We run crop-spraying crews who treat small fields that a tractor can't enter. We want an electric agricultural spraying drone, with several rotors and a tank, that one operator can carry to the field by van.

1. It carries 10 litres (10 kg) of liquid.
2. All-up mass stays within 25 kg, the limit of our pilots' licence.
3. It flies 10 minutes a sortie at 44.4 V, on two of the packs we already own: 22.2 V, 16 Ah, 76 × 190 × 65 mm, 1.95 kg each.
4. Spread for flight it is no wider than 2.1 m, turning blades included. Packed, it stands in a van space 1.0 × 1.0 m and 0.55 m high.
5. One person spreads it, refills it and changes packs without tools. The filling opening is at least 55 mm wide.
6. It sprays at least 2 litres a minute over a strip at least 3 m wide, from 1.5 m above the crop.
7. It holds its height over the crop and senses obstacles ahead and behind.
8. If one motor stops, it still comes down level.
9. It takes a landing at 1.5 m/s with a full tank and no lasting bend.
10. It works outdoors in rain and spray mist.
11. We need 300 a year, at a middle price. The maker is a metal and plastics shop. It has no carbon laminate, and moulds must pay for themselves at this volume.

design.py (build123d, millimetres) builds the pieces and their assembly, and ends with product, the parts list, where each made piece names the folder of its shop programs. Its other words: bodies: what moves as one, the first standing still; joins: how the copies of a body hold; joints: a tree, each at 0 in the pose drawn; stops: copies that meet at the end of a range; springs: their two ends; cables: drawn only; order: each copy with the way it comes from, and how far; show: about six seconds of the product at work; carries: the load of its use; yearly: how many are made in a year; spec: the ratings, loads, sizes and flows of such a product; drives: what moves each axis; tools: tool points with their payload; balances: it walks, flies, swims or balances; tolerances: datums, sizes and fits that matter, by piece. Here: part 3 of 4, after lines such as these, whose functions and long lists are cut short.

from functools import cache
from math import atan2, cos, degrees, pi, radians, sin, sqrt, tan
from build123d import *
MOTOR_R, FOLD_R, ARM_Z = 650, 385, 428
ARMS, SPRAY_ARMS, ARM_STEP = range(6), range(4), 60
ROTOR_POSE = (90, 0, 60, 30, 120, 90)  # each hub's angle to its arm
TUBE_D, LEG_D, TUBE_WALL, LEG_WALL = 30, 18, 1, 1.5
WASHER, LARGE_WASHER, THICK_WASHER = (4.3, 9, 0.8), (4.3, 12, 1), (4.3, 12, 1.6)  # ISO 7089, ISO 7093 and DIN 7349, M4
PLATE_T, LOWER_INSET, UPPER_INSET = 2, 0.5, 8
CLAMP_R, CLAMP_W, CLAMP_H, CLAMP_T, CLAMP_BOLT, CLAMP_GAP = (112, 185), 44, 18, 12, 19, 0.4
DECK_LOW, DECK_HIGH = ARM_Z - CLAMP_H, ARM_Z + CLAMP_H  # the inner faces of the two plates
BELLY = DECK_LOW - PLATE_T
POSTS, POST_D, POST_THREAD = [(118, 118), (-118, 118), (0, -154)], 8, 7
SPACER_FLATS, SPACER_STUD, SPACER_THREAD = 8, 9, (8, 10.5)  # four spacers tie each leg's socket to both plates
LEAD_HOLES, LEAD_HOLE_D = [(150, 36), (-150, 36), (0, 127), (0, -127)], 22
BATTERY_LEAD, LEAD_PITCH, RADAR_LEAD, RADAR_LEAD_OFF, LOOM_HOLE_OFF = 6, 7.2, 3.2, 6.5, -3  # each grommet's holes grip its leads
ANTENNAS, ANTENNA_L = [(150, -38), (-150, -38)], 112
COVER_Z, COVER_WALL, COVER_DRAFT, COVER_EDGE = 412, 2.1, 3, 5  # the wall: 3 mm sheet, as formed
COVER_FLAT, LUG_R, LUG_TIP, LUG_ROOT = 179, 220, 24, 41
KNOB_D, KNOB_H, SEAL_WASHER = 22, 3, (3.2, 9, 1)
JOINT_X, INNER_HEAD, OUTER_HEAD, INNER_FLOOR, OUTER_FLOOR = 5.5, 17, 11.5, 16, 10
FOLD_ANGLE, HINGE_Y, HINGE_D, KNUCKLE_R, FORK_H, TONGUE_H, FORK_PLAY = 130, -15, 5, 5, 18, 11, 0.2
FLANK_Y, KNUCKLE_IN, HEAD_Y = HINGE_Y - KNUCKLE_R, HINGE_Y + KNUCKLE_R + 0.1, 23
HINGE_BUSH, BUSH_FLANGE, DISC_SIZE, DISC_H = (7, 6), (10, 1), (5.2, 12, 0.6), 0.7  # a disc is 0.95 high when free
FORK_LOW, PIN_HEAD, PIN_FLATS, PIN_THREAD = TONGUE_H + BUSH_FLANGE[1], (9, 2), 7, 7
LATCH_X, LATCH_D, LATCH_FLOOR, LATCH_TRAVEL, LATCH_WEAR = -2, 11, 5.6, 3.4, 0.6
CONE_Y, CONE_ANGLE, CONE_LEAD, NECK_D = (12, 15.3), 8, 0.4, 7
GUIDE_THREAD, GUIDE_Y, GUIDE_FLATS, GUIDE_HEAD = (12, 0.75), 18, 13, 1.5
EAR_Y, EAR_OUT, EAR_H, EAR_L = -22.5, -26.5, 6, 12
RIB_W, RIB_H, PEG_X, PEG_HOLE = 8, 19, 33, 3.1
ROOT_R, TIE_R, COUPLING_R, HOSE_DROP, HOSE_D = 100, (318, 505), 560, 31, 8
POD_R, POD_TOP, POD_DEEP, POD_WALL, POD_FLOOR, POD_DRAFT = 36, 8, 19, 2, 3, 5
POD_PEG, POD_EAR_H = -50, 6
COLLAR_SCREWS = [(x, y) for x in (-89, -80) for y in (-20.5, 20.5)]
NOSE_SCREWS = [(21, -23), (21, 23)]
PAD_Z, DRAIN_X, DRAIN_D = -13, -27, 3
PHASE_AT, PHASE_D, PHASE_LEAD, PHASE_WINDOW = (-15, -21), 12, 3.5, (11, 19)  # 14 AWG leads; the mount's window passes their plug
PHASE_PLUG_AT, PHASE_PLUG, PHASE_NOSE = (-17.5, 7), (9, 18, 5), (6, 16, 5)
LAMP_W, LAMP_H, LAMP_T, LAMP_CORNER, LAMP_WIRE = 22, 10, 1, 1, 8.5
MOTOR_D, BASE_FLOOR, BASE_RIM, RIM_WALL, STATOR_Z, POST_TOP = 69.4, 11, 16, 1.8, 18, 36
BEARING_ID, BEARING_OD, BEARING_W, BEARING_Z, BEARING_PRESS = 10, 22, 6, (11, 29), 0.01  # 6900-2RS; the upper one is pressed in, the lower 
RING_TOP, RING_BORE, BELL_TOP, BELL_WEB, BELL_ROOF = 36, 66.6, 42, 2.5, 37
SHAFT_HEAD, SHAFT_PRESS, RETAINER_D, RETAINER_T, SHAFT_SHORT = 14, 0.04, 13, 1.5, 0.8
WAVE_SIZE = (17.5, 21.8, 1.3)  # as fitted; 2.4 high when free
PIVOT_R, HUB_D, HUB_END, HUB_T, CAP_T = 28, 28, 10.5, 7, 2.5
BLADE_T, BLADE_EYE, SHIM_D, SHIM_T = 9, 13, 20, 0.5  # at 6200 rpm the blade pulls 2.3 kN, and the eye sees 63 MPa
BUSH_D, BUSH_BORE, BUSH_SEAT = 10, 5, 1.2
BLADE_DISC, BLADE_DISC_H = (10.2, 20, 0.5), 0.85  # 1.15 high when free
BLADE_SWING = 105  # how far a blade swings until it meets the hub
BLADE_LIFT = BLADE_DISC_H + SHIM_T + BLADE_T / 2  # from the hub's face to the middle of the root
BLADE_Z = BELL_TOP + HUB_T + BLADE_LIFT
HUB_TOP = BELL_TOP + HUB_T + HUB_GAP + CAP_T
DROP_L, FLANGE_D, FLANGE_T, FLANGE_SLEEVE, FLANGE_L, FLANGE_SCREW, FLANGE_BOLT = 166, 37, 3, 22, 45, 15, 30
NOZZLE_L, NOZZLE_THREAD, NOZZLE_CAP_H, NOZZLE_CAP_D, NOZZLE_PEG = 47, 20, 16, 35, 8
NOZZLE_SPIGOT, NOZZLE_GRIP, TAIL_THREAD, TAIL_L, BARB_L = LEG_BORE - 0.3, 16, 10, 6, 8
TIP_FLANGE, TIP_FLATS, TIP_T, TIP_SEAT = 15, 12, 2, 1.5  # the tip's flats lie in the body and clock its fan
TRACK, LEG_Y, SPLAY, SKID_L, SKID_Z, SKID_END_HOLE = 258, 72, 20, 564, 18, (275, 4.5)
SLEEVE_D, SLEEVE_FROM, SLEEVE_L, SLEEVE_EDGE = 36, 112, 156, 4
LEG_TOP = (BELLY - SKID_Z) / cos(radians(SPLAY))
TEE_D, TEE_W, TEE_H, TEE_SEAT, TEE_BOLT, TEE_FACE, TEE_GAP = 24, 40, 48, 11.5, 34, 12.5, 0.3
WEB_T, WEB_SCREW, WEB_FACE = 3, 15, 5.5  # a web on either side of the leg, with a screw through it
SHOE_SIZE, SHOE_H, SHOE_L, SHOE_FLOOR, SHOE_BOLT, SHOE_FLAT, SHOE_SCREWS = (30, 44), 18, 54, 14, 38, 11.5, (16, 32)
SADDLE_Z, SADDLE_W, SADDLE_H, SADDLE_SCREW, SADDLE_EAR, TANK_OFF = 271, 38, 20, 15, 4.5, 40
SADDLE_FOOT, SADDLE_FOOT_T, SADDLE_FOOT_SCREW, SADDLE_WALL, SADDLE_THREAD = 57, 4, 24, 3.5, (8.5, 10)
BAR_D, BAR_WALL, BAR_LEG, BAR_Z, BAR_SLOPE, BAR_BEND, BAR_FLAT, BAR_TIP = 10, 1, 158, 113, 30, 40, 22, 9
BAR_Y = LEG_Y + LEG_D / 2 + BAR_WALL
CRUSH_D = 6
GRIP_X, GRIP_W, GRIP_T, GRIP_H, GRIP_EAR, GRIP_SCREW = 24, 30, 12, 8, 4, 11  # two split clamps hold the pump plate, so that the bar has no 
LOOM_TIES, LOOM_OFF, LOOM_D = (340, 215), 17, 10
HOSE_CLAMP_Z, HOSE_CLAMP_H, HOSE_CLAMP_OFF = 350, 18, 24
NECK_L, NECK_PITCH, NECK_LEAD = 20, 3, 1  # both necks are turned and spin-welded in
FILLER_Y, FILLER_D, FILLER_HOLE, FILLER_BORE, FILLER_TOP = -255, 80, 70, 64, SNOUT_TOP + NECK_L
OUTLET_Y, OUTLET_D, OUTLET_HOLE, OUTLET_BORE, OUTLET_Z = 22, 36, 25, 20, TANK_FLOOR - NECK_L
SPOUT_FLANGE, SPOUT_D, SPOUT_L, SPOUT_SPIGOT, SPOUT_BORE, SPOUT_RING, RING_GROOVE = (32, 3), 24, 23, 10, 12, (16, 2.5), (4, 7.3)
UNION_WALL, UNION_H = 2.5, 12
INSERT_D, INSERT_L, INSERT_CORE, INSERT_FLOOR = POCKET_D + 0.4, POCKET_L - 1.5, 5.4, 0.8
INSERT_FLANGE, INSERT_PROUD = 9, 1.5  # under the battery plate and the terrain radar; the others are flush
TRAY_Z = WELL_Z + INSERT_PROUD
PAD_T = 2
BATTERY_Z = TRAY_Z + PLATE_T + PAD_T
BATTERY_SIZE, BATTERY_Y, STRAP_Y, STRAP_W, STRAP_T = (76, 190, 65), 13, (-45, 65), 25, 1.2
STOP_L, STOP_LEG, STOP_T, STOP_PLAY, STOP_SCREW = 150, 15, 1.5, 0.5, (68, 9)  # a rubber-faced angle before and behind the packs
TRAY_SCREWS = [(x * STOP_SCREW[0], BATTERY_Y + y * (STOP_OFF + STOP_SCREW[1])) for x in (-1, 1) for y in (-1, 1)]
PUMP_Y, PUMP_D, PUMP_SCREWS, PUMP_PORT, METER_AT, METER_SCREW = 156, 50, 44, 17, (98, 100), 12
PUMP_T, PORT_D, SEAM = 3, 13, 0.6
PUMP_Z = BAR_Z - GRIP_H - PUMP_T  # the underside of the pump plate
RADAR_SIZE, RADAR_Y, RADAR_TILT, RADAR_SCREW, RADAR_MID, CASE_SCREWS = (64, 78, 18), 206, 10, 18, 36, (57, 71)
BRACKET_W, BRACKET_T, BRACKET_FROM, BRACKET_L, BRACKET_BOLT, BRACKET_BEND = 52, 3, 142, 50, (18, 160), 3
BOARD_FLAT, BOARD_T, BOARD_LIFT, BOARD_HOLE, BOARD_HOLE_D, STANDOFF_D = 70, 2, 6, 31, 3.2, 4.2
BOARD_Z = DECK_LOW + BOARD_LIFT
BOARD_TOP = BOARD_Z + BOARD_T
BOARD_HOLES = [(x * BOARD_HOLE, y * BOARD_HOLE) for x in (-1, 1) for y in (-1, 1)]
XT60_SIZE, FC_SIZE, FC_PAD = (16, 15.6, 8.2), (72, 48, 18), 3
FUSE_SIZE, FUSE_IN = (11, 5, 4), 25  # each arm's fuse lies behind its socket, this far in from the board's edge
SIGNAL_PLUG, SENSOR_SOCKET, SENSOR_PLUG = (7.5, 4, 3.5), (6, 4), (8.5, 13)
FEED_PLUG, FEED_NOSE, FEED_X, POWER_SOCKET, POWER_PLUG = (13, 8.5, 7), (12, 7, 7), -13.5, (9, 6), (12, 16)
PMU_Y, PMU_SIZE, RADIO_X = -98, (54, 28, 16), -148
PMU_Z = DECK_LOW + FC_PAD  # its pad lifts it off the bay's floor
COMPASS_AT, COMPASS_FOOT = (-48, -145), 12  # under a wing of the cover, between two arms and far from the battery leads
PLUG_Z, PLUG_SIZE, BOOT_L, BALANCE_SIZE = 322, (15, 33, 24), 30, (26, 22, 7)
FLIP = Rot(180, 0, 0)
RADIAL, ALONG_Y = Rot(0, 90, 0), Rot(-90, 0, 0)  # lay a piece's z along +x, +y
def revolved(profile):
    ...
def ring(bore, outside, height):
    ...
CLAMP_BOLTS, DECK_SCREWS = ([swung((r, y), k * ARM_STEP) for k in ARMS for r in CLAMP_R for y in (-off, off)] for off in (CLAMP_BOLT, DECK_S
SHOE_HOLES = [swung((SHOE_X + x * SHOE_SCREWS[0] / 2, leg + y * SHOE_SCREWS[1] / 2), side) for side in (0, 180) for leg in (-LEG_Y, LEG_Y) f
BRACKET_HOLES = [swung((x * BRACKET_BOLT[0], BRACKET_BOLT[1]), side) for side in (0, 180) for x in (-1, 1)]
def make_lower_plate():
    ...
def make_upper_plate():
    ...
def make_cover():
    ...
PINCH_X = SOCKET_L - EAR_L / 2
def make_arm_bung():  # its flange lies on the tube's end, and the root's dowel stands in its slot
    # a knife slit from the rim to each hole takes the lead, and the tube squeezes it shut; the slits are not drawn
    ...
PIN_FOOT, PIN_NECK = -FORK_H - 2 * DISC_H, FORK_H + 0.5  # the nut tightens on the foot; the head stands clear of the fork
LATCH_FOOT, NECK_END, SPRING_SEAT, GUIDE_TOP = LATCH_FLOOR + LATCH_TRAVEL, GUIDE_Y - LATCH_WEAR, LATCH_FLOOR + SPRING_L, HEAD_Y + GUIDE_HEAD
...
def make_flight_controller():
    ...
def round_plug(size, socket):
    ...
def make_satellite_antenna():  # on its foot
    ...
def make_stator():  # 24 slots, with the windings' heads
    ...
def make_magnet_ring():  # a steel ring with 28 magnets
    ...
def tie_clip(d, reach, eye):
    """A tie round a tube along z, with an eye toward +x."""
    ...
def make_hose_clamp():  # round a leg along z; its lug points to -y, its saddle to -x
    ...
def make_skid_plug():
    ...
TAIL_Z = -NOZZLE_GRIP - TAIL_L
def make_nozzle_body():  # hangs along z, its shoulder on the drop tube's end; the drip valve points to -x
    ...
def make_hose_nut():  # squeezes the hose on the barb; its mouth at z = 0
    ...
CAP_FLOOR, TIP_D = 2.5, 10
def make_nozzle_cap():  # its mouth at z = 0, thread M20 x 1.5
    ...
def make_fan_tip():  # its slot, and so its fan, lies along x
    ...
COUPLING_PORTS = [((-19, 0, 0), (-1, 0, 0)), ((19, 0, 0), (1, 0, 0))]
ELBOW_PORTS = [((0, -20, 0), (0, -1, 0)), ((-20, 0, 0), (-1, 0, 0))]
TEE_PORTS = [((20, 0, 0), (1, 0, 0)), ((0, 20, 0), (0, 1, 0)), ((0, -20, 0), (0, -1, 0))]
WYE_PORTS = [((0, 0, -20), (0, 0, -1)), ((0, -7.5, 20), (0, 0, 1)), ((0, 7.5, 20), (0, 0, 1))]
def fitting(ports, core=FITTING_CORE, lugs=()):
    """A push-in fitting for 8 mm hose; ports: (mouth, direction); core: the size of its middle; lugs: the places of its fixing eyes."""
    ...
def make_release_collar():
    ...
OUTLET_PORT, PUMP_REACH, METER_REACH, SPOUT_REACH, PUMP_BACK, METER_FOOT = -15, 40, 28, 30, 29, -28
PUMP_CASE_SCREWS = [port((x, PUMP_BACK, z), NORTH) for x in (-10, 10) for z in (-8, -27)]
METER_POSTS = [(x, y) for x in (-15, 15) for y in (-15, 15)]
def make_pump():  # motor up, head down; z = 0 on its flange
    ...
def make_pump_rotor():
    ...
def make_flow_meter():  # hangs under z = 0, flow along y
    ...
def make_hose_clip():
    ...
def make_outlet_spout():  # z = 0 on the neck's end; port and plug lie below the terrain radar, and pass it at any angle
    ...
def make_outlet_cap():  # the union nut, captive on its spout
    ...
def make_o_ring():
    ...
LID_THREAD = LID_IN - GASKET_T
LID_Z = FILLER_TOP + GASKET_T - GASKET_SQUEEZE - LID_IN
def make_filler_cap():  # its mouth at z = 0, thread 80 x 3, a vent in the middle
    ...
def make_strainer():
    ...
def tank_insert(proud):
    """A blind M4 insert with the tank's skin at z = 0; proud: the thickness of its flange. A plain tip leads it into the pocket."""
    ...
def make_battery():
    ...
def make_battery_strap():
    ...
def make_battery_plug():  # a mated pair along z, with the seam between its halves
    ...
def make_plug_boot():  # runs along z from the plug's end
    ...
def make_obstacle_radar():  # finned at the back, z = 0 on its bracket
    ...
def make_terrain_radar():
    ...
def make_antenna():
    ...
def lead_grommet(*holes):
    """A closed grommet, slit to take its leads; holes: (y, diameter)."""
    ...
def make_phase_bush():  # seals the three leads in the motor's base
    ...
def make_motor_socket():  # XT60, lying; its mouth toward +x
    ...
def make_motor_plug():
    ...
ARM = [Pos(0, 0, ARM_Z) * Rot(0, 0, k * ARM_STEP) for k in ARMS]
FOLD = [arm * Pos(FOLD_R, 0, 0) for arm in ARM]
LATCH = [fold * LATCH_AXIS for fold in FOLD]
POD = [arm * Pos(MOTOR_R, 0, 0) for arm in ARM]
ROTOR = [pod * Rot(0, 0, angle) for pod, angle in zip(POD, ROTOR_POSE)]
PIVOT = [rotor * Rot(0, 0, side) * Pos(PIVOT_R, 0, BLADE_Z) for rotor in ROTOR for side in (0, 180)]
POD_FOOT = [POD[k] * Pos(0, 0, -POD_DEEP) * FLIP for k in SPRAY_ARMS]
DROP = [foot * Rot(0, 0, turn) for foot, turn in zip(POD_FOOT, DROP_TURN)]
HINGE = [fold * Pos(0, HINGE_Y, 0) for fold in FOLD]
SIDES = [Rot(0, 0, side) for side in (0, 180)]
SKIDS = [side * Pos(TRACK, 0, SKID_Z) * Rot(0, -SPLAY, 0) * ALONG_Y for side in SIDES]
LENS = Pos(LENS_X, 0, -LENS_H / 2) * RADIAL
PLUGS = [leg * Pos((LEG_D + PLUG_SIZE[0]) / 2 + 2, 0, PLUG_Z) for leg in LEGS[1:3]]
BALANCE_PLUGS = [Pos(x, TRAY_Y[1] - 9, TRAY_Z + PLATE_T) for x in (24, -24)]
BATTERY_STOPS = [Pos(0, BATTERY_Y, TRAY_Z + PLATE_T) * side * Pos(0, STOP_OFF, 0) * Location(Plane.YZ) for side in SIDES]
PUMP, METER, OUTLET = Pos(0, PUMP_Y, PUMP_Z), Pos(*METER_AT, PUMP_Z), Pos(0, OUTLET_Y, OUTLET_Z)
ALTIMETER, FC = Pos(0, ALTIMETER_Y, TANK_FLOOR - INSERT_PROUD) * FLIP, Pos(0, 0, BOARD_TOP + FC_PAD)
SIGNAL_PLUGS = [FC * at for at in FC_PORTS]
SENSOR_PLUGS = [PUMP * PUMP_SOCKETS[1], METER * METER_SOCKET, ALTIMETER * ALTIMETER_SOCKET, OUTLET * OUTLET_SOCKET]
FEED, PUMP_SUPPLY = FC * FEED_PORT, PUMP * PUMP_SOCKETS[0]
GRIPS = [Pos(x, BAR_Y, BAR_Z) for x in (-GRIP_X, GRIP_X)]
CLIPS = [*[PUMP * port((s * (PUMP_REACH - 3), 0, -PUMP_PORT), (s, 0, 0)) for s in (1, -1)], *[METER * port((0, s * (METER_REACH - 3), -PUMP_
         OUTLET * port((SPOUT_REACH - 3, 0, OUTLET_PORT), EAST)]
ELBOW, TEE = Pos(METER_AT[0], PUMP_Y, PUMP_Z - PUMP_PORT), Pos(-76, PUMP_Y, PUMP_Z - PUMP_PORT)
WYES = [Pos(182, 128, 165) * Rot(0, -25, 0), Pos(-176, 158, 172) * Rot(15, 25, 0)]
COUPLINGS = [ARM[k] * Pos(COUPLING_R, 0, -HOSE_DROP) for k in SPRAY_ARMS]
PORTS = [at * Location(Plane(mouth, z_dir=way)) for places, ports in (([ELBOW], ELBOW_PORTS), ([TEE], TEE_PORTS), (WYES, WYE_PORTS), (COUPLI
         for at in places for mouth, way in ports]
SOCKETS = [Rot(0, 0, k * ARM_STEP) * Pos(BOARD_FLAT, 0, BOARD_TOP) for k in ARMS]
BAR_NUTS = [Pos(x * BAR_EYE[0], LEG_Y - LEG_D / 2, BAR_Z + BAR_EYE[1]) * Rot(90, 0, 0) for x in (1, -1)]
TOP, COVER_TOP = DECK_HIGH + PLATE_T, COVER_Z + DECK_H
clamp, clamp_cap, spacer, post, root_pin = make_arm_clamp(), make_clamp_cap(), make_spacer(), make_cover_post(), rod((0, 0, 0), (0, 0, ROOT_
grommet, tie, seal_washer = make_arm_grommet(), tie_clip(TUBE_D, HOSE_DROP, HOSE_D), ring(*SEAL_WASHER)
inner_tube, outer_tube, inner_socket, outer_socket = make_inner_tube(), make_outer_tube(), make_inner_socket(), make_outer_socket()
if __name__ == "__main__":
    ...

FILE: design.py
    hinge_pin, hinge_bush, disc, latch_pin, guide, spring = make_hinge_pin(), make_hinge_bush(), disc_spring(DISC_SIZE, DISC_H), make_latch_pin(), make_latch_guide(), make_latch_spring()
    mount, tray, lens, lamp, esc = make_motor_mount(), make_controller_tray(), make_lamp_lens(), make_lamp_board(), make_speed_controller()
    base, bell, shaft, distance, retainer, wave = make_motor_base(), make_motor_bell(), make_motor_shaft(), make_bearing_spacer(), make_shaft_retainer(), ring(*WAVE_SIZE)
    stator, magnets, inner_ring, outer_ring = make_stator(), make_magnet_ring(), make_bearing_inner_ring(), make_bearing_outer_ring()
    hub, hub_cap, ccw, cw, bush, shim = make_propeller_hub(), make_hub_cap(), make_ccw_blade(), make_cw_blade(), make_blade_bush(), ring(BUSH_D + 0.1, SHIM_D, SHIM_T)
    flange, drop, nozzle, hose_nut, tip, nozzle_cap = make_drop_flange(), make_drop_tube(), make_nozzle_body(), make_hose_nut(), make_fan_tip(), make_nozzle_cap()
    front_leg, rear_leg, skid, sleeve, tee_half, shoe = make_front_leg(), make_rear_leg(), make_skid(), make_skid_sleeve(), make_tee_half(), make_leg_socket()
    skid_plug, phase_bush, balance_plug, stop_pad = make_skid_plug(), make_phase_bush(), block(BALANCE_SIZE, 2), Box(PAD_T, STOP_LEG, STOP_L)
    saddle, saddle_cap, insert, battery, strap, battery_stop = make_tank_saddle(), make_saddle_cap(), tank_insert(0), make_battery(), make_battery_strap(), make_battery_stop()
    plug, boot, bracket, radar, radome = make_battery_plug(), make_plug_boot(), make_radar_bracket(), make_obstacle_radar(), block((RADAR_SIZE[0] - 5, RADAR_SIZE[1] - 5, 3), 3)
    antenna, socket, motor_plug, battery_grommet = make_antenna(), make_motor_socket(), make_motor_plug(), lead_grommet(*[(side * LEAD_PITCH / 2, BATTERY_LEAD) for side in (-1, 1)])
    phase_plug, signal_plug, sensor_plug = plug_with(PHASE_PLUG, PHASE_NOSE), plug_with(SIGNAL_PLUG, SIGNAL_NOSE), round_plug(SENSOR_PLUG, SENSOR_SOCKET)
    crush_sleeve, bar_block, bar_cap, loom_tie = ring(WASHER[0], CRUSH_D, LEG_D), make_bar_block(), make_bar_cap(), tie_clip(LEG_D, LOOM_OFF, LOOM_D)
    bung, blade_disc, hose_clip, flanged_insert = make_arm_bung(), disc_spring(BLADE_DISC, BLADE_DISC_H), make_hose_clip(), tank_insert(INSERT_PROUD)
    wye, coupling, collar, standoff = fitting(WYE_PORTS, (12.5, 28, 13)), fitting(COUPLING_PORTS), make_release_collar(), ring(3, STANDOFF_D, PLATE_T + BOARD_LIFT)
    nut3, nut4, nut6 = nut(3, 5.5, 2.4, 1.6), nut(4, 7, 3.2, 1.8), nut(6, 10, 3)
    washer4, large_washer, thick_washer = ring(*WASHER), ring(*LARGE_WASHER), ring(*THICK_WASHER)
    m3 = {length: screw(3, length) for length in (8, 10, 12, 16, 25, 30)}
    m4 = {length: screw(4, length) for length in (12, 30)}
    b3 = {length: screw(3, length, True) for length in (5, 6, 8, 10)}
    b4 = {length: screw(4, length, True) for length in (8, 10, 12, 20, 25)}
    case_screw, arm_fuse = revolved([(0, 0), (2, 0), (2, 0.8), (1.3, 1.5), (0, 1.5)]), block(FUSE_SIZE, 0.5)
    assembly = Compound(children=[
        Pos(0, 0, BELLY) * make_lower_plate(),  # Lower plate-1
        Pos(0, 0, DECK_HIGH) * make_upper_plate(),  # Upper plate-1
        Pos(0, 0, COVER_Z) * make_cover(),  # Cover-1
        Pos(0, 0, DECK_LOW) * make_cover_seal(),  # Cover seal-1
        *[arm * Pos(r, 0, 0) * Rot(-90, 0, 0) * RADIAL * clamp for arm in ARM for r in CLAMP_R],  # Arm clamp
        *[arm * Pos(r, 0, 0) * Rot(90, 0, 0) * RADIAL * clamp_cap for arm in ARM for r in CLAMP_R],  # Clamp cap
        *[arm * Pos(CLAMP_R[0], 0, -CLAMP_H) * root_pin for arm in ARM],  # Root pin
        *[Pos(*p, BELLY) * FLIP * b3[8] for p in CLAMP_BOLTS],  # Clamp screw, thread lock
        *[Pos(*p, DECK_HIGH) * m3[25] for p in CLAMP_BOLTS],  # Cap screw, thread lock
        *[Pos(*p, TOP) * b3[6] for p in DECK_SCREWS],  # Deck screw, thread lock
        *[Pos(*p, DECK_LOW) * spacer for p in SHOE_HOLES],  # Spacer
        *[Pos(*p, TOP) * b4[8] for p in SHOE_HOLES],  # Spacer screw, thread lock
        *[Pos(*p, TOP) * post for p in POSTS],  # Cover post
        *[Pos(*p, DECK_HIGH) * FLIP * b3[8] for p in POSTS],  # Post screw, thread lock
        *[Pos(*p, COVER_TOP) * seal_washer for p in POSTS],  # Cover washer
        *[Pos(*p, COVER_TOP + SEAL_WASHER[2]) * b3[8] for p in POSTS[:2]],  # Cover screw
        Pos(*POSTS[2], COVER_TOP + SEAL_WASHER[2]) * revolved([(0, -8), (1.5, -8), (1.5, 0), (KNOB_D / 2, 0), (KNOB_D / 2, KNOB_H - 1), (KNOB_D / 2 - 1, KNOB_H), (0, KNOB_H)]),  # Cover knob-1
        *[arm * Pos(LUG_R, 0, 0) * RADIAL * grommet for arm in ARM],  # Arm grommet
        *[arm * Pos(ROOT_R, 0, 0) * RADIAL * inner_tube for arm in ARM],  # Inner tube
        *[arm * Pos(ROOT_R, 0, 0) * RADIAL * bung for arm in ARM],  # Arm bung
        *[fold * Pos(OUTER_FLOOR, 0, 0) * RADIAL * outer_tube for fold in FOLD],  # Outer tube
        *[fold * inner_socket for fold in FOLD],  # Inner socket
        *[fold * outer_socket for fold in FOLD],  # Outer socket
        *[fold * Pos(way * PINCH_X, EAR_Y, EAR_H) * m3[12] for fold in FOLD for way in (-1, 1)],  # Pinch screw, thread lock
        *[fold * Pos(x, 0, RIB_H) * b3[5] for fold in FOLD for x in (-PEG_X, PEG_X, MOTOR_R - FOLD_R + POD_PEG)],  # Peg screw, thread lock
        *[hinge * hinge_pin for hinge in HINGE],  # Hinge pin
        *[hinge * end * Pos(0, 0, TONGUE_H) * hinge_bush for hinge in HINGE for end in (Pos(), FLIP)],  # Hinge bush
        *[hinge * Pos(0, 0, PIN_FOOT + DISC_H) * end * disc for hinge in HINGE for end in (Pos(), FLIP)],  # Disc spring
        *[hinge * Pos(0, 0, PIN_FOOT) * FLIP * washer4 for hinge in HINGE],  # Hinge washer
        *[hinge * Pos(0, 0, PIN_FOOT - WASHER[2]) * FLIP * nut4 for hinge in HINGE],  # Hinge nut
        *[latch * latch_pin for latch in LATCH],  # Latch pin
        *[latch * guide for latch in LATCH],  # Latch guide
        *[latch * Pos(0, 0, LATCH_FLOOR) * spring for latch in LATCH],  # Latch spring
        *[pod * mount for pod in POD],  # Motor mount
        *[pod * FLIP * tray for pod in POD],  # Controller tray
        *[pod * Pos(*p, POD_EAR_H) * m3[12] for pod in POD for p in COLLAR_SCREWS],  # Collar screw, thread lock
        *[pod * Pos(*p, -POD_DEEP) * FLIP * m3[25] for pod in POD for p in NOSE_SCREWS],  # Tray screw, thread lock
        *[pod * Pos(0, 0, PAD_Z) * esc for pod in POD],  # Speed controller
        *[pod * Pos(0, 0, PAD_Z) * PHASE_SOCKET * phase_plug for pod in POD],  # Phase plug
        *[pod * LENS * lens for pod in POD],  # Lamp lens

        *[pod * LENS * Pos(0, 0, -LAMP_T) * Rot(0, 0, 90) * lamp for pod in POD],  # Lamp board
        *[pod * base for pod in POD],  # Motor base
        *[pod * Pos(*p, POD_TOP - POD_FLOOR) * FLIP * b3[8] for pod in POD for p in FOOT_SCREWS],  # Motor screw, thread lock
        *[pod * Pos(*PHASE_AT) * phase_bush for pod in POD],  # Phase bush
        *[pod * stator for pod in POD],  # Stator
        *[pod * Pos(0, 0, z) * outer_ring for pod in POD for z in BEARING_Z],  # Bearing outer ring
        *[pod * Pos(0, 0, z) * inner_ring for pod in POD for z in BEARING_Z],  # Bearing inner ring
        *[pod * Pos(0, 0, PILOT_TOP) * wave for pod in POD],  # Wave spring
        *[rotor * Pos(0, 0, BEARING_Z[0] + BEARING_W) * distance for rotor in ROTOR],  # Bearing spacer
        *[rotor * bell for rotor in ROTOR],  # Motor bell
        *[rotor * magnets for rotor in ROTOR],  # Magnet ring
        *[rotor * shaft for rotor in ROTOR],  # Motor shaft
        *[rotor * Pos(0, 0, BEARING_Z[0] - RETAINER_T) * retainer for rotor in ROTOR],  # Shaft retainer
        *[rotor * Pos(0, 0, BEARING_Z[0] - RETAINER_T) * FLIP * b4[8] for rotor in ROTOR],  # Retainer screw, thread lock
        *[rotor * Pos(0, 0, BELL_TOP) * hub for rotor in ROTOR],  # Propeller hub
        *[rotor * Pos(0, 0, HUB_TOP - CAP_T) * hub_cap for rotor in ROTOR],  # Hub cap
        *[rotor * Pos(*p, HUB_TOP) * m3[25] for rotor in ROTOR for p in HUB_SCREWS],  # Hub screw, thread lock
        *[pivot * Pos(0, 0, -BLADE_LIFT - BUSH_SEAT) * bush for pivot in PIVOT],  # Blade bush
        *[pivot * Pos(0, 0, -BLADE_LIFT) * blade_disc for pivot in PIVOT],  # Blade spring
        *[pivot * face * Pos(0, 0, BLADE_T / 2) * shim for pivot in PIVOT for face in (FLIP, Pos())],  # Blade washer
        *[pivot * Pos(0, 0, HUB_TOP - BLADE_Z) * large_washer for pivot in PIVOT],  # Pivot washer
        *[pivot * Pos(0, 0, HUB_TOP - BLADE_Z + LARGE_WASHER[2]) * b4[20] for pivot in PIVOT],  # Pivot screw, thread lock
        *[PIVOT[2 * k + i] * ccw for k in ARMS[::2] for i in (0, 1)],  # CCW propeller blade
        *[PIVOT[2 * k + i] * cw for k in ARMS[1::2] for i in (0, 1)],  # CW propeller blade
        *[at * flange for at in DROP],  # Drop flange
        *[at * Pos(*p, FLANGE_T) * m3[8] for at in POD_FOOT for p in DROP_SCREWS],  # Flange screw, thread lock
        *[at * drop for at in DROP],  # Drop tube
        *[at * Pos(0, FLANGE_SLEEVE / 2, FLANGE_BOLT) * ALONG_Y * m3[30] for at in DROP],  # Drop bolt
        *[at * Pos(0, -FLANGE_SLEEVE / 2, FLANGE_BOLT) * ALONG_Y * FLIP * nut3 for at in DROP],  # Drop nut
        *[at * Pos(0, 0, DROP_L) * nozzle for at in DROP],  # Nozzle body
        *[at * Pos(0, 0, DROP_L - NOZZLE_GRIP - 0.5) * FLIP * hose_nut for at in DROP],  # Hose nut
        *[at * Pos(LEG_D / 2, 0, DROP_L - NOZZLE_PEG) * RADIAL * b3[5] for at in DROP],  # Nozzle screw, thread lock
        *[at * Pos(0, 0, DROP_L + NOZZLE_L - TIP_SEAT) * tip for at in DROP],  # Fan tip
        *[at * Pos(0, 0, DROP_L + NOZZLE_L - TIP_SEAT + TIP_T + CAP_FLOOR - NOZZLE_CAP_H) * nozzle_cap for at in DROP],  # Nozzle cap
        *[ARM[k] * Pos(r, 0, 0) * RADIAL * tie for k in SPRAY_ARMS for r in TIE_R],  # Hose tie
        *[leg * Pos(0, 0, LEG_TOP) * shoe for leg in LEGS],  # Leg socket
        *[leg * Pos(0, 0, TEE_SEAT) * front_leg for leg in LEGS[::3]],  # Front leg
        *[leg * Pos(0, 0, TEE_SEAT) * rear_leg for leg in LEGS[1:3]],  # Rear leg
        *[leg * side * tee_half for leg in LEGS for side in SIDES],  # Tee half
        *[leg * Pos(x, 0, z) * RADIAL * m3[30] for leg in LEGS for x, z in ((TEE_FACE, 0), (TEE_FACE, TEE_BOLT), (SHOE_FLAT, LEG_TOP - SHOE_BOLT))],  # Leg bolt
        *[leg * Pos(-x, 0, z) * Rot(0, -90, 0) * nut3 for leg in LEGS for x, z in ((TEE_FACE, 0), (TEE_FACE, TEE_BOLT), (SHOE_FLAT, LEG_TOP - SHOE_BOLT))],  # Leg nut
        *[leg * Pos(WEB_FACE, *p) * RADIAL * m3[16] for leg in LEGS for p in WEB_SCREWS],  # Tee bolt
        *[leg * Pos(-WEB_FACE, *p) * Rot(0, -90, 0) * nut3 for leg in LEGS for p in WEB_SCREWS],  # Tee nut
        *[at * Pos(0, 0, -SKID_L / 2) * skid for at in SKIDS],  # Skid
        *[at * end * Pos(0, 0, SLEEVE_FROM) * sleeve for at in SKIDS for end in (Pos(), FLIP)],  # Skid sleeve
        *[at * end * Pos(0, 0, SKID_L / 2) * skid_plug for at in SKIDS for end in (Pos(), FLIP)],  # Skid plug
        Pos() * make_tank(),  # Tank-1
        NECKS[0] * make_filler_neck(),  # Filler neck-1
        NECKS[1] * make_outlet_neck(),  # Outlet neck-1
        *[at * insert for at in FLUSH_INSERTS],  # Tank insert
        *[at * flanged_insert for at in FLANGED_INSERTS],  # Tank insert, flanged
        *[leg * Pos(0, 0, SADDLE_Z) * saddle for leg in LEGS],  # Tank saddle
        *[leg * Pos(0, 0, SADDLE_Z) * saddle_cap for leg in LEGS],  # Saddle cap
        *[at * Pos(0, 0, SADDLE_FOOT_T) * b4[10] for at in SADDLE_INSERTS],  # Tank screw, thread lock
        *[leg * Pos(SADDLE_EAR, y, SADDLE_Z) * RADIAL * m4[12] for leg in LEGS for y in (-SADDLE_SCREW, SADDLE_SCREW)],  # Saddle screw, thread lock
        Pos(0, FILLER_Y, FILLER_TOP) * make_strainer(),  # Strainer-1
        Pos(0, FILLER_Y, LID_Z + LID_THREAD) * make_filler_gasket(),  # Filler gasket-1
        Pos(0, FILLER_Y, LID_Z) * make_filler_cap(),  # Filler cap-1
        OUTLET * make_outlet_spout(),  # Outlet spout-1
        OUTLET * Pos(0, 0, sum(RING_GROOVE) / 2) * make_o_ring(),  # Outlet seal-1
        OUTLET * make_outlet_cap(),  # Outlet cap-1
        Pos(0, 0, TRAY_Z) * make_battery_plate(),  # Battery plate-1
        *[at * battery_stop for at in BATTERY_STOPS],  # Battery stop
        *[at * Pos(-PAD_T / 2, STOP_LEG / 2, 0) * stop_pad for at in BATTERY_STOPS],  # Stop pad
        *[Pos(*p, TRAY_Z + PLATE_T + STOP_T) * thick_washer for p in TRAY_SCREWS],  # Stop washer
        *[Pos(*p, TRAY_Z + PLATE_T + STOP_T + THICK_WASHER[2]) * b4[12] for p in TRAY_SCREWS],  # Battery plate screw, thread lock
        Pos(0, BATTERY_Y, BATTERY_Z - PAD_T) * make_battery_pad(),  # Battery pad-1
        *[Pos(x * BATTERY_SIZE[0] / 2, BATTERY_Y, BATTERY_Z) * battery for x in (1, -1)],  # Battery
        *[at * balance_plug for at in BALANCE_PLUGS],  # Balance plug
        *[Pos(0, y, TRAY_Z) * strap for y in STRAP_Y],  # Battery strap
        *[at * ALONG_Y * plug for at in PLUGS],  # Battery plug
        *[at * side * ALONG_Y * Pos(0, 0, PLUG_SIZE[2] / 2) * boot for at in PLUGS for side in SIDES],  # Plug boot
        *[LEGS[2] * Pos(0, 0, z) * Rot(0, 0, -90) * loom_tie for z in LOOM_TIES],  # Loom tie
        LEGS[1] * Pos(0, 0, HOSE_CLAMP_Z) * make_hose_clamp(),  # Hose clamp-1
        ALTIMETER * make_terrain_radar(),  # Terrain radar-1
        *[at * Pos(0, 0, INSERT_PROUD + 3) * b4[10] for at in ALTIMETER_INSERTS],  # Terrain radar screw, thread lock
        Pos(0, BAR_Y, BAR_Z) * make_cross_bar(),  # Cross bar-1
        *[at * FLIP * Pos(0, 0, LEG_D + 2 * BAR_WALL) * m4[30] for at in BAR_NUTS],  # Bar bolt
        *[at * Pos(0, 0, -LEG_D) * crush_sleeve for at in BAR_NUTS],  # Crush sleeve
        *[at * washer4 for at in BAR_NUTS],  # Bar washer
        *[at * Pos(0, 0, WASHER[2]) * nut4 for at in BAR_NUTS],  # Bar nut
        Pos(0, 0, PUMP_Z) * make_pump_plate(),  # Pump plate-1
        *[at * Rot(-90, 0, 0) * RADIAL * bar_block for at in GRIPS],  # Bar block
        *[at * Rot(0, -90, 0) * bar_cap for at in GRIPS],  # Bar cap
        *[Pos(*p, BAR_Z + GRIP_EAR) * b4[25] for p in BAR_HOLES],  # Pump plate bolt
        *[Pos(*p, PUMP_Z) * FLIP * nut4 for p in BAR_HOLES],  # Pump plate nut
        PUMP * make_pump(),  # Pump-1
        PUMP * make_pump_rotor(),  # Pump rotor-1
        *[PUMP * at * b3[5] for at in PUMP_CASE_SCREWS],  # Pump case screw
        *[Pos(*p, PUMP_Z + PUMP_T) * b4[10] for p in PUMP_HOLES],  # Pump screw, thread lock
        METER * make_flow_meter(),  # Flow meter-1
        *[METER * Pos(*p, METER_FOOT) * FLIP * case_screw for p in METER_POSTS],  # Meter case screw
        *[at * FLIP * hose_clip for at in CLIPS],  # Hose clip
        *[Pos(*p, PUMP_Z + PUMP_T) * b3[10] for p in METER_HOLES],  # Meter screw
        ELBOW * fitting(ELBOW_PORTS, lugs=[(-10.5, -10.5)]),  # Hose elbow-1
        TEE * fitting(TEE_PORTS, lugs=[(10.5, -10.5), (10.5, 10.5)]),  # Hose tee-1
        *[at * wye for at in WYES],  # Hose wye
        *[at * coupling for at in COUPLINGS],  # Hose coupling
        *[at * collar for at in PORTS],  # Release collar
        *[side * Pos(0, 0, BELLY - BRACKET_T) * bracket for side in SIDES],  # Radar bracket
        *[Pos(*p, BELLY - BRACKET_T) * FLIP * m3[10] for p in BRACKET_HOLES],  # Bracket bolt
        *[Pos(*p, DECK_LOW) * nut3 for p in BRACKET_HOLES],  # Bracket nut
        *[side * RADAR_SEAT * Pos(0, RADAR_MID, 0) * radar for side in SIDES],  # Obstacle radar
        *[side * RADAR_SEAT * Pos(0, RADAR_MID, RADAR_SIZE[2] - 3) * radome for side in SIDES],  # Radome
        *[side * RADAR_SEAT * Pos(0, RADAR_MID) * at * FLIP * case_screw for side in SIDES for at in GridLocations(*CASE_SCREWS, 2, 2)],  # Radar case screw
        *[side * RADAR_SEAT * Pos(x, RADAR_MID, -BRACKET_T) * FLIP * b3[8] for side in SIDES for x in (-RADAR_SCREW, RADAR_SCREW)],  # Radar screw, thread lock
        Pos(0, 0, BOARD_Z) * make_distribution_board(),  # Distribution board-1
        *[Pos(*p, BELLY) * standoff for p in BOARD_HOLES],  # Board standoff
        *[Pos(*p, BOARD_TOP) * b3[6] for p in BOARD_HOLES],  # Board screw, thread lock
        *[at * socket for at in SOCKETS],  # Motor socket
        *[at * motor_plug for at in SOCKETS],  # Motor plug
        *[at * Pos(-FUSE_IN, 0, 0) * arm_fuse for at in SOCKETS],  # Arm fuse
        Pos(0, 0, BOARD_TOP) * block((FC_SIZE[0] - 6, FC_SIZE[1] - 6, FC_PAD), 3),  # Damper pad-1
        FC * make_flight_controller(),  # Flight controller-1
        *[at * signal_plug for at in SIGNAL_PLUGS],  # Signal plug
        *[at * sensor_plug for at in SENSOR_PLUGS],  # Sensor plug
        FEED * plug_with(FEED_PLUG, FEED_NOSE),  # Feed plug-1
        PUMP_SUPPLY * round_plug(POWER_PLUG, POWER_SOCKET),  # Pump plug-1
        Pos(0, PMU_Y, DECK_LOW) * block((PMU_SIZE[0] - 4, PMU_SIZE[1] - 4, FC_PAD), 3),  # Module pad-1
        Pos(0, PMU_Y, PMU_Z) * block(PMU_SIZE, 3),  # Power module-1
        Pos(RADIO_X, 0, TOP) * block((46, 32, 14), 3),  # Radio receiver-1
        Pos(*COMPASS_AT, TOP) * make_satellite_antenna(),  # Satellite antenna-1
        *[Pos(*p, BELLY) * antenna for p in ANTENNAS],  # Whip antenna
        *[Pos(*p, DECK_LOW) * nut6 for p in ANTENNAS],  # Antenna nut
        *[Pos(*p, BELLY) * battery_grommet for p in LEAD_HOLES[:2]],  # Lead grommet
        Pos(*LEAD_HOLES[2], BELLY) * lead_grommet((LOOM_HOLE_OFF, LOOM_D + 0.2), (RADAR_LEAD_OFF, RADAR_LEAD)),  # Loom grommet-1
        Pos(*LEAD_HOLES[3], BELLY) * lead_grommet((-RADAR_LEAD_OFF, RADAR_LEAD)),  # Radar grommet-1
    ])


# ---------------------------------------------------------------- product

def at(place, x=0, y=0, z=0):
    return [round(v, 3) for v in (place * Pos(x, y, z)).position]


def way(place, x=0, y=0, z=0):
    return [round(v, 6) for v in ((place * Pos(x, y, z)).position - place.position).normalized()]


def of(name, k=0, each=1):
    """The copies of a piece that belong to the k-th arm, leg or side, which has each of them."""
    return [f"{name}-{k * each + i + 1}" for i in range(each)]


def every(name, count):
    return of(name, 0, count)


def blade(i):
    return f"{'CW' if i // 2 % 2 else 'CCW'} propeller blade-{i // 4 * 2 + i % 2 + 1}"


def made(name, material, finish, **more):
    return {name: {"folder": name.lower().replace(" ", "_").replace("propeller_blade", "blade"), "material": material, "finish": finish, **more}}


def bought(name, what, finish="stainless steel", **more):
    return {name: {"bought": what, "finish": finish, **more}}


def thread(d, pitch, start, end, male=False):
    return {"male": male, "d": d, "pitch": pitch, "from": list(start), "to": list(end)}


ALU, HARD_ALU, BLACK, NYLON, STAINLESS = "aluminium 6061-T6", "aluminium 7075-T6", "black anodised", "PA6-GF30", "stainless steel 303"
FASTENERS = {
    "ISO4762 M3x10": ("Bracket bolt",), "ISO4762 M3x30": ("Leg bolt", "Drop bolt"), "ISO4762 M3x16": ("Tee bolt",), "ISO4762 M4x30": ("Bar bolt",),
    "ISO7380 M3x5": ("Pump case screw",), "ISO7380 M3x8": ("Cover screw",), "ISO7380 M3x10": ("Meter screw",), "ISO7380 M4x25": ("Pump plate bolt",),
    "ISO7089 M4": ("Hinge washer", "Bar washer"), "ISO10511 M3": ("Leg nut", "Tee nut", "Drop nut", "Bracket nut"),
    "ISO10511 M4": ("Hinge nut", "Bar nut", "Pump plate nut"), "ISO4035 M6": ("Antenna nut",), "ISO2338 3x6": ("Root pin",), "STANDOFF M3x8": ("Board standoff",)}
LOCKED_SCREWS = {
    "ISO4762 M3x8": ("Flange",), "ISO4762 M3x12": ("Pinch", "Collar"), "ISO4762 M3x25": ("Cap", "Tray", "Hub"), "ISO4762 M4x12": ("Saddle",),
    "ISO7380 M3x5": ("Peg", "Nozzle"), "ISO7380 M3x6": ("Deck", "Board"), "ISO7380 M3x8": ("Clamp", "Post", "Motor", "Radar"), "ISO7380 M4x8": ("Spacer", "Retainer"),
    "ISO7380 M4x10": ("Pump", "Tank", "Terrain radar"), "ISO7380 M4x12": ("Battery plate",), "ISO7380 M4x20": ("Pivot",)}
MOTOR_KIT, PUMP_UNIT, RADAR_UNIT, PLUG_UNIT = ("frameless brushless outrunner motor 6215, 180 rpm/V, 44.4 V 2200 W, sensorless", "diaphragm pump with brushless motor and driver, 44.4 V 60 W, 5 L/min, 3.5 bar",
                                               "obstacle radar 24 GHz, 12 V 2 W", "QS9 anti-spark plug pair with boots, 160 A lasting, 300 A for 10 s")
METER_UNIT, OUTLET_UNIT = "turbine flow meter 0.3 to 6 L/min, 5 V", "swivel tank outlet for 8 mm hose with union nut 36 x 3, filter and empty-tank sensor"
pieces = {}
for piece in (
    *[made(name, ALU, BLACK) for name in (
        "Lower plate", "Upper plate", "Arm clamp", "Clamp cap", "Cover post", "Inner tube", "Outer tube", "Inner socket", "Outer socket", "Motor base", "Motor bell", "Propeller hub", "Hub cap",
        "Drop flange", "Drop tube", "Leg socket", "Tank saddle", "Saddle cap", "Battery plate", "Battery stop", "Pump plate", "Bar block", "Bar cap")],
    *[made(name, HARD_ALU, BLACK) for name in ("Front leg", "Rear leg", "Skid")], made("Cross bar", "alloy steel 42CrMo4", "black paint"),
    made("Spacer", HARD_ALU, "red anodised", threads=[thread(4, 0.7, (0, 0, -SPACER_STUD), (0, 0, -1.2), True), thread(4, 0.7, (0, 0, 2 * CLAMP_H), (0, 0, 2 * CLAMP_H - SPACER_THREAD[0]))]),
    made("Latch guide", ALU, BLACK, threads=[thread(*GUIDE_THREAD, (0, 0, GUIDE_Y), (0, 0, HEAD_Y - 1.2), True)]),
    made("Hinge pin", STAINLESS, "stainless steel", threads=[thread(4, 0.7, (0, 0, PIN_FOOT - PIN_THREAD), (0, 0, PIN_FOOT - 1.2), True)]),
    *[made(name, STAINLESS, "stainless steel") for name in ("Latch pin", "Motor shaft", "Bearing spacer", "Shaft retainer", "Blade bush")],
    made("Latch spring", "stainless steel 304", "stainless steel"), made("Radar bracket", "aluminium 5052-H32", BLACK),
    made("Cover", "ASA", "white plastic"), made("Arm grommet", "rubber EPDM", "black rubber"), made("Skid sleeve", "foam", "#2b2b2d rubber"),
    made("Motor mount", "aluminium A380", "black paint"), made("Controller tray", "aluminium A380", "black paint"), made("Lamp lens", "PC", "#35f08a plastic"),
    made("CCW propeller blade", NYLON, "#2c3038 plastic"), made("CW propeller blade", NYLON, "#2c3038 plastic"), made("Tee half", NYLON, "black plastic"),
    made("Tank", "HDPE", "#e4e4d6 plastic"), *[made(name, "rubber EPDM", "black rubber") for name in ("Filler gasket", "Battery pad", "Arm bung")],
    *[made(name, "HDPE", "#e4e4d6 plastic", threads=[thread(d, NECK_PITCH, (0, 0, NECK_L), (0, 0, 0), True)]) for name, d in (("Filler neck", FILLER_D), ("Outlet neck", OUTLET_D))],
    made("Distribution board", "FR4", "black plastic"), made("Lamp board", "FR4", "white plastic"),
    *[bought(name, size) for size, names in FASTENERS.items() for name in names],
    *[bought(f"{name} screw, thread lock", size) for size, names in LOCKED_SCREWS.items() for name in names],
    bought("Bearing outer ring", "BEARING 6900"), bought("Bearing inner ring", "BEARING 6900"),
    bought("Wave spring", "wave spring washer for 22 mm bearings, 17.5 x 21.8, free 2.4, 40 N at 1.3", material="stainless spring steel 301", grams=0.3),
    bought("Hinge bush", "flanged steel-backed bronze bush 5 x 7 x 6, flange 10 x 1", "bronze", material="phosphor bronze", grams=1.3),
    bought("Disc spring", "disc spring 12 x 5.2 x 0.6, free 0.95, 530 N at 0.7", material="stainless spring steel 301", grams=0.4),
    bought("Stator", MOTOR_KIT, "copper", grams=175), bought("Magnet ring", MOTOR_KIT, "blackened steel", grams=80),
    bought("Speed controller", "potted field-oriented speed controller, 12S 44.4 V 80 A, 5 V lamp output", "dark grey plastic", grams=45),
    bought("Phase plug", "keyed three-pole angle plug, 3.5 mm gold contacts, 60 A", "#f2a81d plastic", grams=3),
    bought("Blade washer", "thrust washer 10 x 20 x 0.5, stainless steel with a PTFE face", material="stainless steel 316", grams=0.7),  # the PTFE faces the blade
    bought("Blade spring", "disc spring 20 x 10.2 x 0.5, free 1.15, 200 N at 0.85", material="stainless spring steel 301", grams=0.9),
    bought("Pivot washer", "large washer ISO 7093 M4", material="stainless steel 304", grams=0.8),
    bought("Stop washer", "thick washer DIN 7349 M4", material="stainless steel 304", grams=1.3),
    bought("Cover washer", "bonded sealing washer M3, 3.2 x 9 x 1", material="stainless steel 304", grams=0.3),
    bought("Cover seal", "self-adhesive EPDM sponge strip 6 x 3", "black rubber", material="foam", grams=4),
    bought("Stop pad", "self-adhesive EPDM strip 15 x 2", "black rubber", material="rubber EPDM", grams=5),
    bought("Cover knob", "flat knurled thumb screw M3 x 8, head 22", BLACK, grams=3, threads=[thread(3, 0.5, (0, 0, 0), (0, 0, -8), True)]),
    bought("Nozzle body", "nozzle body for 16 mm bore with diaphragm drip valve, keyed tip seat and barb for 8 mm hose", "black plastic", material="PP", grams=20,
           threads=[thread(NOZZLE_THREAD, 1.5, (0, 0, NOZZLE_L), (0, 0, NOZZLE_L - 12), True), thread(TAIL_THREAD, 1, (0, 0, TAIL_Z), (0, 0, -NOZZLE_GRIP), True),
                    thread(3, 0.5, (NOZZLE_SPIGOT / 2, 0, -NOZZLE_PEG), (3.2, 0, -NOZZLE_PEG))]),
    bought("Hose nut", "union nut M10 x 1 for 8 mm hose", "black plastic", material="PP", grams=0.7, threads=[thread(TAIL_THREAD, 1, (0, 0, 0), (0, 0, TAIL_L + 1))]),
    bought("Nozzle cap", "winged nozzle cap M20 x 1.5", "#14a06e plastic", material="PP", grams=4, threads=[thread(NOZZLE_THREAD, 1.5, (0, 0, 0), (0, 0, NOZZLE_CAP_H - CAP_FLOOR))]),
    bought("Filler cap", "vented tank cap 80 x 3, undercut for its gasket", "black plastic", material="PP", grams=30, threads=[thread(FILLER_D, NECK_PITCH, (0, 0, 0), (0, 0, LID_THREAD))]),
    bought("Fan tip", "flat fan spray tip 110-015 with key flats", "#14a06e plastic", material="acetal (POM)", grams=1),
    bought("Hose tie", "cable tie clip with hose saddle", "black plastic", material="PA6", grams=1.3),
    bought("Loom tie", "cable tie clip with 10 mm cable saddle", "black plastic", material="PA6", grams=1),
    bought("Hose clamp", "tube clamp 18 with hose saddle and screw", "black plastic", material="PA6", grams=8),
    bought("Skid plug", "ribbed rubber tube plug 18", "dark grey rubber", material="rubber EPDM", grams=4),
    *[bought(name, f"blind heat-set insert M4 x {INSERT_L:g} for polyethylene, with two knurls {INSERT_D:g}{flange}", "brass", material="brass C360", grams=grams,
             threads=[thread(4, 0.7, (0, 0, proud), (0, 0, INSERT_FLOOR - INSERT_L))])
      for name, flange, proud, grams in (("Tank insert", "", 0, 1.1), ("Tank insert, flanged", " and a flange", INSERT_PROUD, 1.7))],
    bought("Crush sleeve", "spacer sleeve 4.3 x 6 x 18", "aluminium", material=ALU, grams=0.7),
    bought("Hose clip", "spring band hose clip 13", material="stainless spring steel 301", grams=0.9),
    bought("Strainer", "filler strainer basket 64", "white plastic", material="PP", grams=9),
    bought("Outlet cap", OUTLET_UNIT, "white plastic", material="PP", grams=8, threads=[thread(OUTLET_D, NECK_PITCH, (0, 0, UNION_H), (0, 0, -SPOUT_FLANGE[1]))]),
    bought("Outlet spout", OUTLET_UNIT, "white plastic", material="PP", grams=15), bought("Outlet seal", "ORING 16x2.5", "black rubber", material="rubber FKM"),
    bought("Battery", "lithium polymer battery 6S 22.2 V 16 Ah, 15C lasting, 30C for 10 s, with balance lead", "#3a3a3c plastic", grams=1950),
    bought("Balance plug", "JST XH balance plug, 7 poles, in a clear guard", "#dfe3e6 plastic", material="PC", grams=3),
    bought("Phase bush", "three-hole rubber lead bush 12", "black rubber", material="rubber EPDM", grams=0.4),
    bought("Battery strap", "hook and loop cinch strap with buckle, 25 x 650", "black fabric", material="fabric", grams=14),
    # each pair is drawn mated, as one piece, and hangs on its four leads
    bought("Battery plug", PLUG_UNIT, "#f2a81d plastic", grams=36), bought("Plug boot", PLUG_UNIT, "black rubber", grams=4),
    bought("Terrain radar", "terrain radar altimeter 24 GHz with a slotted flange, 12 V 2 W", "dark grey plastic", grams=95),
    bought("Obstacle radar", RADAR_UNIT, BLACK, grams=70, threads=[thread(3, 0.5, (x, 0, 0), (x, 0, 7)) for x in (-RADAR_SCREW, RADAR_SCREW)]),
    bought("Radome", RADAR_UNIT, "#9a9894 plastic", grams=10), bought("Radar case screw", RADAR_UNIT, grams=0.15),
    bought("Pump", PUMP_UNIT, "black plastic", grams=270,
           threads=[thread(4, 0.7, (x, y - PUMP_Y, 0), (x, y - PUMP_Y, -9)) for x, y in PUMP_HOLES] + [thread(3, 0.5, at(place), at(place, z=-6)) for place in PUMP_CASE_SCREWS]),
    bought("Pump rotor", PUMP_UNIT, "steel", grams=70), bought("Meter case screw", METER_UNIT, grams=0.15),
    bought("Flow meter", METER_UNIT, "#eee6d2 plastic", grams=35, threads=[thread(3, 0.5, (x, 0, 0), (x, 0, -8)) for x in (-METER_SCREW, METER_SCREW)]),
    *[bought(f"Hose {kind}", f"push-in {kind} for 8 mm hose", "black plastic", material="PBT-GF30", grams=grams) for kind, grams in (("elbow", 8), ("tee", 11), ("wye", 11), ("coupling", 6))],
    bought("Release collar", "release collar of a push-in fitting, 8 mm", "#3f7fd0 plastic", material="acetal (POM)", grams=0.5),
    bought("Signal plug", "keyed latching plug JST GH, 5 poles, 1 A", "white plastic", material="PA6", grams=0.1),
    bought("Feed plug", "keyed latching plug Micro-Fit 3.0, 8 poles, 5 A each", "black plastic", material="PA6", grams=1),
    bought("Sensor plug", "keyed snap-in plug 8 mm, 5 poles, IP67, 30 V 3 A", "black plastic", material="TPU", grams=1.5),
    bought("Pump plug", "keyed snap-in plug 12 mm, 2 poles, IP67, 60 V 10 A", "black plastic", material="TPU", grams=3),
    bought("Arm fuse", "surface-mount fuse 60 A, 75 V DC", "white plastic", grams=1),
    bought("Motor socket", "XT60PW board socket 60 A", "#f2a81d plastic", grams=4), bought("Motor plug", "XT60 keyed plug 60 A", "#f2a81d plastic", grams=4),
    bought("Damper pad", "adhesive damping foam pad 66 x 42 x 3", "dark grey rubber", material="foam", grams=1),
    bought("Module pad", "adhesive closed-cell foam pad 50 x 24 x 3", "dark grey rubber", material="foam", grams=0.5),
    bought("Flight controller", "agricultural flight controller with inertial sensors, barometer and a current limit on each port, 5 V 3 W", BLACK, grams=85),
    bought("Power module", "power module 44.4 V to 5 V 3 A and 12 V 2 A", BLACK, grams=45),
    bought("Radio receiver", "control and video radio receiver 2.4 GHz, 12 V 3 W", "black plastic", grams=40),
    bought("Satellite antenna", "GNSS receiver with compass on a plastic foot, 5 V 0.5 W", "white plastic", grams=43),
    bought("Whip antenna", "whip antenna 2.4 GHz, M6 stud", "black plastic", grams=10, threads=[thread(6, 1, (0, 0, 0), (0, 0, 7), True)]),
    *[bought(f"{name} grommet", f"slit rubber grommet 22 x 2, closed, for {leads}", "black rubber", material="rubber EPDM", grams=2.5)
      for name, leads in (("Lead", "two 6 mm leads"), ("Loom", "a 10 mm loom and a 3.2 mm lead"), ("Radar", "a 3.2 mm lead"))],
):
    pieces.update(piece)

UP, DOWN = [0, 0, 1], [0, 0, -1]
bodies, joints, joins, stops, springs, drives, order = {"airframe": []}, [], [], [], [], [], []


def put(copies, source=None, travel=30, **more):
    return {"put": list(copies), **({"from": source, "travel": travel} if source else {}), **more}


def parked(k):
    """Joint values that lay an arm's two blades back along it."""
    return {f"rotor {k + 1}": 90 - ROTOR_POSE[k], f"blade {2 * k + 1}": 90, f"blade {2 * k + 2}": -90}

for k in ARMS:
    n, out, inward, pressed, released, spraying = k + 1, way(ARM[k], 1), way(ARM[k], -1), way(LATCH[k], z=-1), way(LATCH[k], z=1), k in SPRAY_ARMS
    pegs, pinch, outer_rings, inner_rings = of("Peg screw, thread lock", k, 3), of("Pinch screw, thread lock", k, 2), of("Bearing outer ring", k, 2), of("Bearing inner ring", k, 2)
    washers, ties, bushes, discs = of("Blade washer", k, 4), of("Hose tie", k, 2), of("Hinge bush", k, 2), of("Disc spring", k, 2)
    one = lambda *names: [f"{name}-{n}" for name in names]
    spray = [*one("Drop flange", "Drop tube", "Drop bolt", "Drop nut", "Nozzle body", "Hose nut", "Nozzle screw, thread lock", "Fan tip", "Nozzle cap", "Hose coupling"),
             *of("Flange screw, thread lock", k, 3), ties[1], f"Release collar-{12 + 2 * k}", f"Release collar-{13 + 2 * k}"]
    bodies[f"arm {n}"] = [*one("Outer tube", "Outer socket", "Motor mount", "Controller tray", "Speed controller", "Phase plug", "Lamp lens", "Lamp board", "Motor base", "Phase bush", "Stator", "Wave spring"),
                          *bushes, *pegs[1:], pinch[1], *outer_rings, *of("Collar screw, thread lock", k, 4), *of("Tray screw, thread lock", k, 2), *of("Motor screw, thread lock", k, 4), *(spray if spraying else [])]
    bodies[f"latch {n}"] = one("Latch pin")
    bodies[f"rotor {n}"] = [*one("Motor bell", "Magnet ring", "Motor shaft", "Bearing spacer", "Shaft retainer", "Retainer screw, thread lock", "Propeller hub", "Hub cap"), *inner_rings, *washers,
                            *of("Hub screw, thread lock", k, 4), *of("Blade bush", k, 2), *of("Blade spring", k, 2), *of("Pivot washer", k, 2), *of("Pivot screw, thread lock", k, 2)]
    joints += [
        {"name": f"latch {n}", "type": "slide", "on": "airframe", "moves": f"latch {n}", "at": at(LATCH[k], z=CONE_Y[0]), "axis": pressed, "range": [0, LATCH_TRAVEL]},
        {"name": f"fold {n}", "type": "hinge", "on": "airframe", "moves": f"arm {n}", "at": at(HINGE[k]), "axis": DOWN, "range": [0, FOLD_ANGLE],
         "after": {f"latch {n}": LATCH_TRAVEL, **parked(k), **parked((k - 1) % 6)}, "holds_by": one("Latch pin", "Outer socket")},
        {"name": f"rotor {n}", "type": "hinge", "on": f"arm {n}", "moves": f"rotor {n}", "at": at(POD[k], z=STATOR_Z), "axis": UP}]
    for i in (2 * k, 2 * k + 1):
        bodies[f"blade {i + 1}"] = [blade(i)]
        joints.append({"name": f"blade {i + 1}", "type": "hinge", "on": f"rotor {n}", "moves": f"blade {i + 1}", "at": at(PIVOT[i]), "axis": UP,
                       "range": [-BLADE_SWING, BLADE_SWING], "holds_by": [f"Blade washer-{2 * i + 2}", blade(i)]})
    stops += [{"joint": f"fold {n}", "at": angle, "between": one("Inner socket", "Outer socket")} for angle in (0, FOLD_ANGLE)]
    stops += [{"joint": f"latch {n}", "at": travel, "between": one("Latch pin", socket)} for travel, socket in ((0, "Outer socket"), (LATCH_TRAVEL, "Inner socket"))]
    springs.append({"copy": f"Latch spring-{n}", "from": [f"latch {n}", at(LATCH[k], z=SPRING_SEAT)], "to": ["airframe", at(LATCH[k], z=LATCH_FLOOR)]})
    drives.append({"joint": f"rotor {n}", "by": one("Stator", "Magnet ring"), "rated": 1.3, "peak": 3.5, "speed": 6200 * 6})
    # a plug is held in its socket by its sprung contacts or its latch: "press"
    joins += [[*one(a, b), how] for a, b, how in (
        ("Inner socket", "Inner tube", "clamp"), ("Outer socket", "Outer tube", "clamp"), ("Motor mount", "Outer tube", "clamp"), ("Arm grommet", "Inner tube", "press"), ("Arm bung", "Inner tube", "press"),
        ("Stator", "Motor base", "glue"), ("Phase bush", "Motor base", "press"), ("Magnet ring", "Motor bell", "glue"), ("Motor shaft", "Motor bell", "press"),
        ("Speed controller", "Controller tray", "glue"), ("Lamp lens", "Controller tray", "glue"), ("Lamp board", "Lamp lens", "glue"), ("Motor plug", "Motor socket", "press"),
        ("Phase plug", "Speed controller", "press"))]
    # the inner rings have transition fits, and the retainer clamps them: "press"
    joins += [[outer_rings[1], f"Motor base-{n}", "press"]] + [[c, f"Motor shaft-{n}", "press"] for c in inner_rings] + [[c, f"Outer socket-{n}", "press"] for c in bushes]
    joins += [[c, f"Inner tube-{n}", "clamp"] for c in of("Clamp cap", k, 2)] + [[f"Root pin-{n}", f"Arm clamp-{2 * k + 1}", "press"], *[[c, "Distribution board-1", "solder"] for c in one("Motor socket", "Arm fuse")]]
    order += [
        {"group": f"bell {n}", "steps": [put(one("Motor bell")), put(one("Motor shaft"), UP, 40), put(one("Magnet ring"), DOWN)]},
        {"group": f"motor {n}", "steps": [
            put(one("Motor base")), put([outer_rings[1], inner_rings[1]], DOWN, 35), put(one("Phase bush"), UP), put(one("Stator"), UP), put([f"@bell {n}"], UP, 40), put(one("Bearing spacer"), DOWN),
            put([outer_rings[0], inner_rings[0]], DOWN), put(one("Shaft retainer", "Wave spring"), DOWN), put(one("Retainer screw, thread lock"), DOWN), put(one("Motor mount"), DOWN, 40),
            put(of("Motor screw, thread lock", k, 4), DOWN)]},
        {"group": f"lamp {n}", "steps": [put(one("Lamp lens")), put(one("Lamp board"), inward, 10)]},
        # the phase plug's leads are long enough to plug it in while the pod stands 60 mm open
        {"group": f"tray {n}", "steps": [put(one("Controller tray")), put(one("Speed controller"), UP), put([f"@lamp {n}", *one("Phase plug")], UP)]},
        {"group": f"outer arm {n}", "steps": [
            put(one("Outer socket")), put(bushes[:1], UP), put(bushes[1:], DOWN), put(one("Outer tube"), out, 60), *([put(ties[1:], out, 130)] if spraying else []), put([f"@motor {n}"], UP, 40),
            put([f"@tray {n}"], DOWN, 40), put([*pegs[1:], pinch[1], *of("Collar screw, thread lock", k, 4)], UP), put(of("Tray screw, thread lock", k, 2), DOWN, 35)]},
        {"group": f"arm {n}", "steps": [
            put(one("Inner socket")), put(one("Latch spring"), released, 40), put(one("Latch pin"), released, 40), put(one("Inner tube"), inward, 60),
            *([put(ties[:1], inward, 230)] if spraying else []), put(one("Arm grommet"), inward, 140), put(one("Arm bung"), inward), put([pegs[0], pinch[0]], UP),
            put([f"@outer arm {n}"], out, aside={f"Latch pin-{n}": [LATCH_TRAVEL * v for v in pressed]}), put(one("Hinge pin"), UP, 55), *[put([c], DOWN) for c in discs + one("Hinge washer", "Hinge nut")],
            put(one("Latch guide"), released)]},
        # the blades are weighed and paired within 0.1 g, and each propeller is balanced on a mandrel
        {"group": f"propeller {n}", "steps": [
            put(one("Propeller hub")), put(of("Blade bush", k, 2), UP), put(of("Blade spring", k, 2), UP), put(washers[::2], UP), put([blade(2 * k), blade(2 * k + 1)], UP), put(washers[1::2], UP), put(one("Hub cap"), UP),
            put(of("Pivot washer", k, 2), UP), put(of("Pivot screw, thread lock", k, 2), UP)]}]
    if spraying:
        joins += [[ties[0], f"Inner tube-{n}", "clamp"], [ties[1], f"Outer tube-{n}", "clamp"]]
        # the hose is led in at the slot and out of the tube's end, and is fixed on the barb before the nozzle goes in
        order += [{"group": f"nozzle {n}", "steps": [put(one("Nozzle body")), put(one("Hose nut"), UP), put(one("Fan tip"), DOWN), put(one("Nozzle cap"), DOWN)]},
                  {"group": f"drop {n}", "steps": [put(one("Drop tube")), put([f"@nozzle {n}"], DOWN, 40), put(one("Nozzle screw, thread lock"), way(DROP[k], 1))]}]

bodies |= {"filler cap": ["Filler cap-1", "Filler gasket-1"], "pump rotor": ["Pump rotor-1"]}
joints += [{"name": "filler cap", "type": "screw", "on": "airframe", "moves": "filler cap", "at": [0, FILLER_Y, FILLER_TOP], "axis": UP, "pitch": NECK_PITCH, "range": [0, 2160], "comes_out": True},
           {"name": "pump", "type": "hinge", "on": "airframe", "moves": "pump rotor", "at": at(PUMP), "axis": UP}]
drives.append({"joint": "pump", "by": ["Pump-1", "Pump rotor-1"], "rated": 0.12, "peak": 0.3, "speed": 3500 * 6})
FITTINGS = ["Hose elbow-1"] * 2 + ["Hose tee-1"] * 3 + [c for c in every("Hose wye", 2) for _ in range(3)] + [c for c in every("Hose coupling", 4) for _ in range(2)]
# a release collar comes snapped into its fitting and slides 1 mm there; the fittings hang on their hoses: "press"
joins += [[c, host, "press"] for c, host in zip(every("Release collar", len(PORTS)), FITTINGS)]
TANK_INSERTS = every("Tank insert", len(FLUSH_INSERTS)) + every("Tank insert, flanged", len(FLANGED_INSERTS))
joins += [[c, "Tank-1", "press"] for c in TANK_INSERTS] + [[c, "Lower plate-1", "press"] for c in every("Board standoff", 4)]
GROMMETS, SENSOR_HOSTS = [*every("Lead grommet", 2), "Loom grommet-1", "Radar grommet-1"], ["Pump-1", "Flow meter-1", "Terrain radar-1", "Outlet spout-1"]
joins += [[c, "Lower plate-1", "snap"] for c in GROMMETS] + [["Cover seal-1", "Lower plate-1", "glue"], ["Filler gasket-1", "Filler cap-1", "snap"], ["Hose clamp-1", "Rear leg-1", "clamp"]]
joins += [[c, "Flight controller-1", "press"] for c in every("Signal plug", len(FC_PORTS))] + [[c, host, "press"] for c, host in zip(every("Sensor plug", 4), SENSOR_HOSTS)]
joins += [["Feed plug-1", "Flight controller-1", "press"], ["Pump plug-1", "Pump-1", "press"]] + [[c, "Cross bar-1", "clamp"] for c in every("Bar cap", 2)]
joins += [[c, host, "clamp"] for c, host in zip(every("Hose clip", len(CLIPS)), ["Pump-1"] * 2 + ["Flow meter-1"] * 2 + ["Outlet spout-1"])]
joins += [[c, f"Skid-{side + 1}", "press"] for side in (0, 1) for c in of("Skid sleeve", side, 2) + of("Skid plug", side, 2)]
LEG_TUBES = ["Front leg-1", "Rear leg-1", "Rear leg-2", "Front leg-2"]
joins += [["Filler neck-1", "Tank-1", "weld"], ["Outlet neck-1", "Tank-1", "weld"], ["Strainer-1", "Filler neck-1", "rests"]]
joins += [[c, leg, "clamp"] for c, leg in zip(every("Saddle cap", 4), LEG_TUBES)] + [[c, "Rear leg-2", "clamp"] for c in every("Loom tie", 2)]
# a balance plug hangs on its pack's short lead and lies on the plate: "rests"
joins += [[c, "Battery plate-1", "rests"] for c in every("Balance plug", 2)]
joins += [[pad, stop, "glue"] for pad, stop in zip(every("Stop pad", 2), every("Battery stop", 2))]
joins += [[c, "Battery plate-1", "tie"] for c in every("Battery strap", 2)] + [[a, b, "tie"] for a in every("Battery strap", 2) for b in every("Battery", 2)]
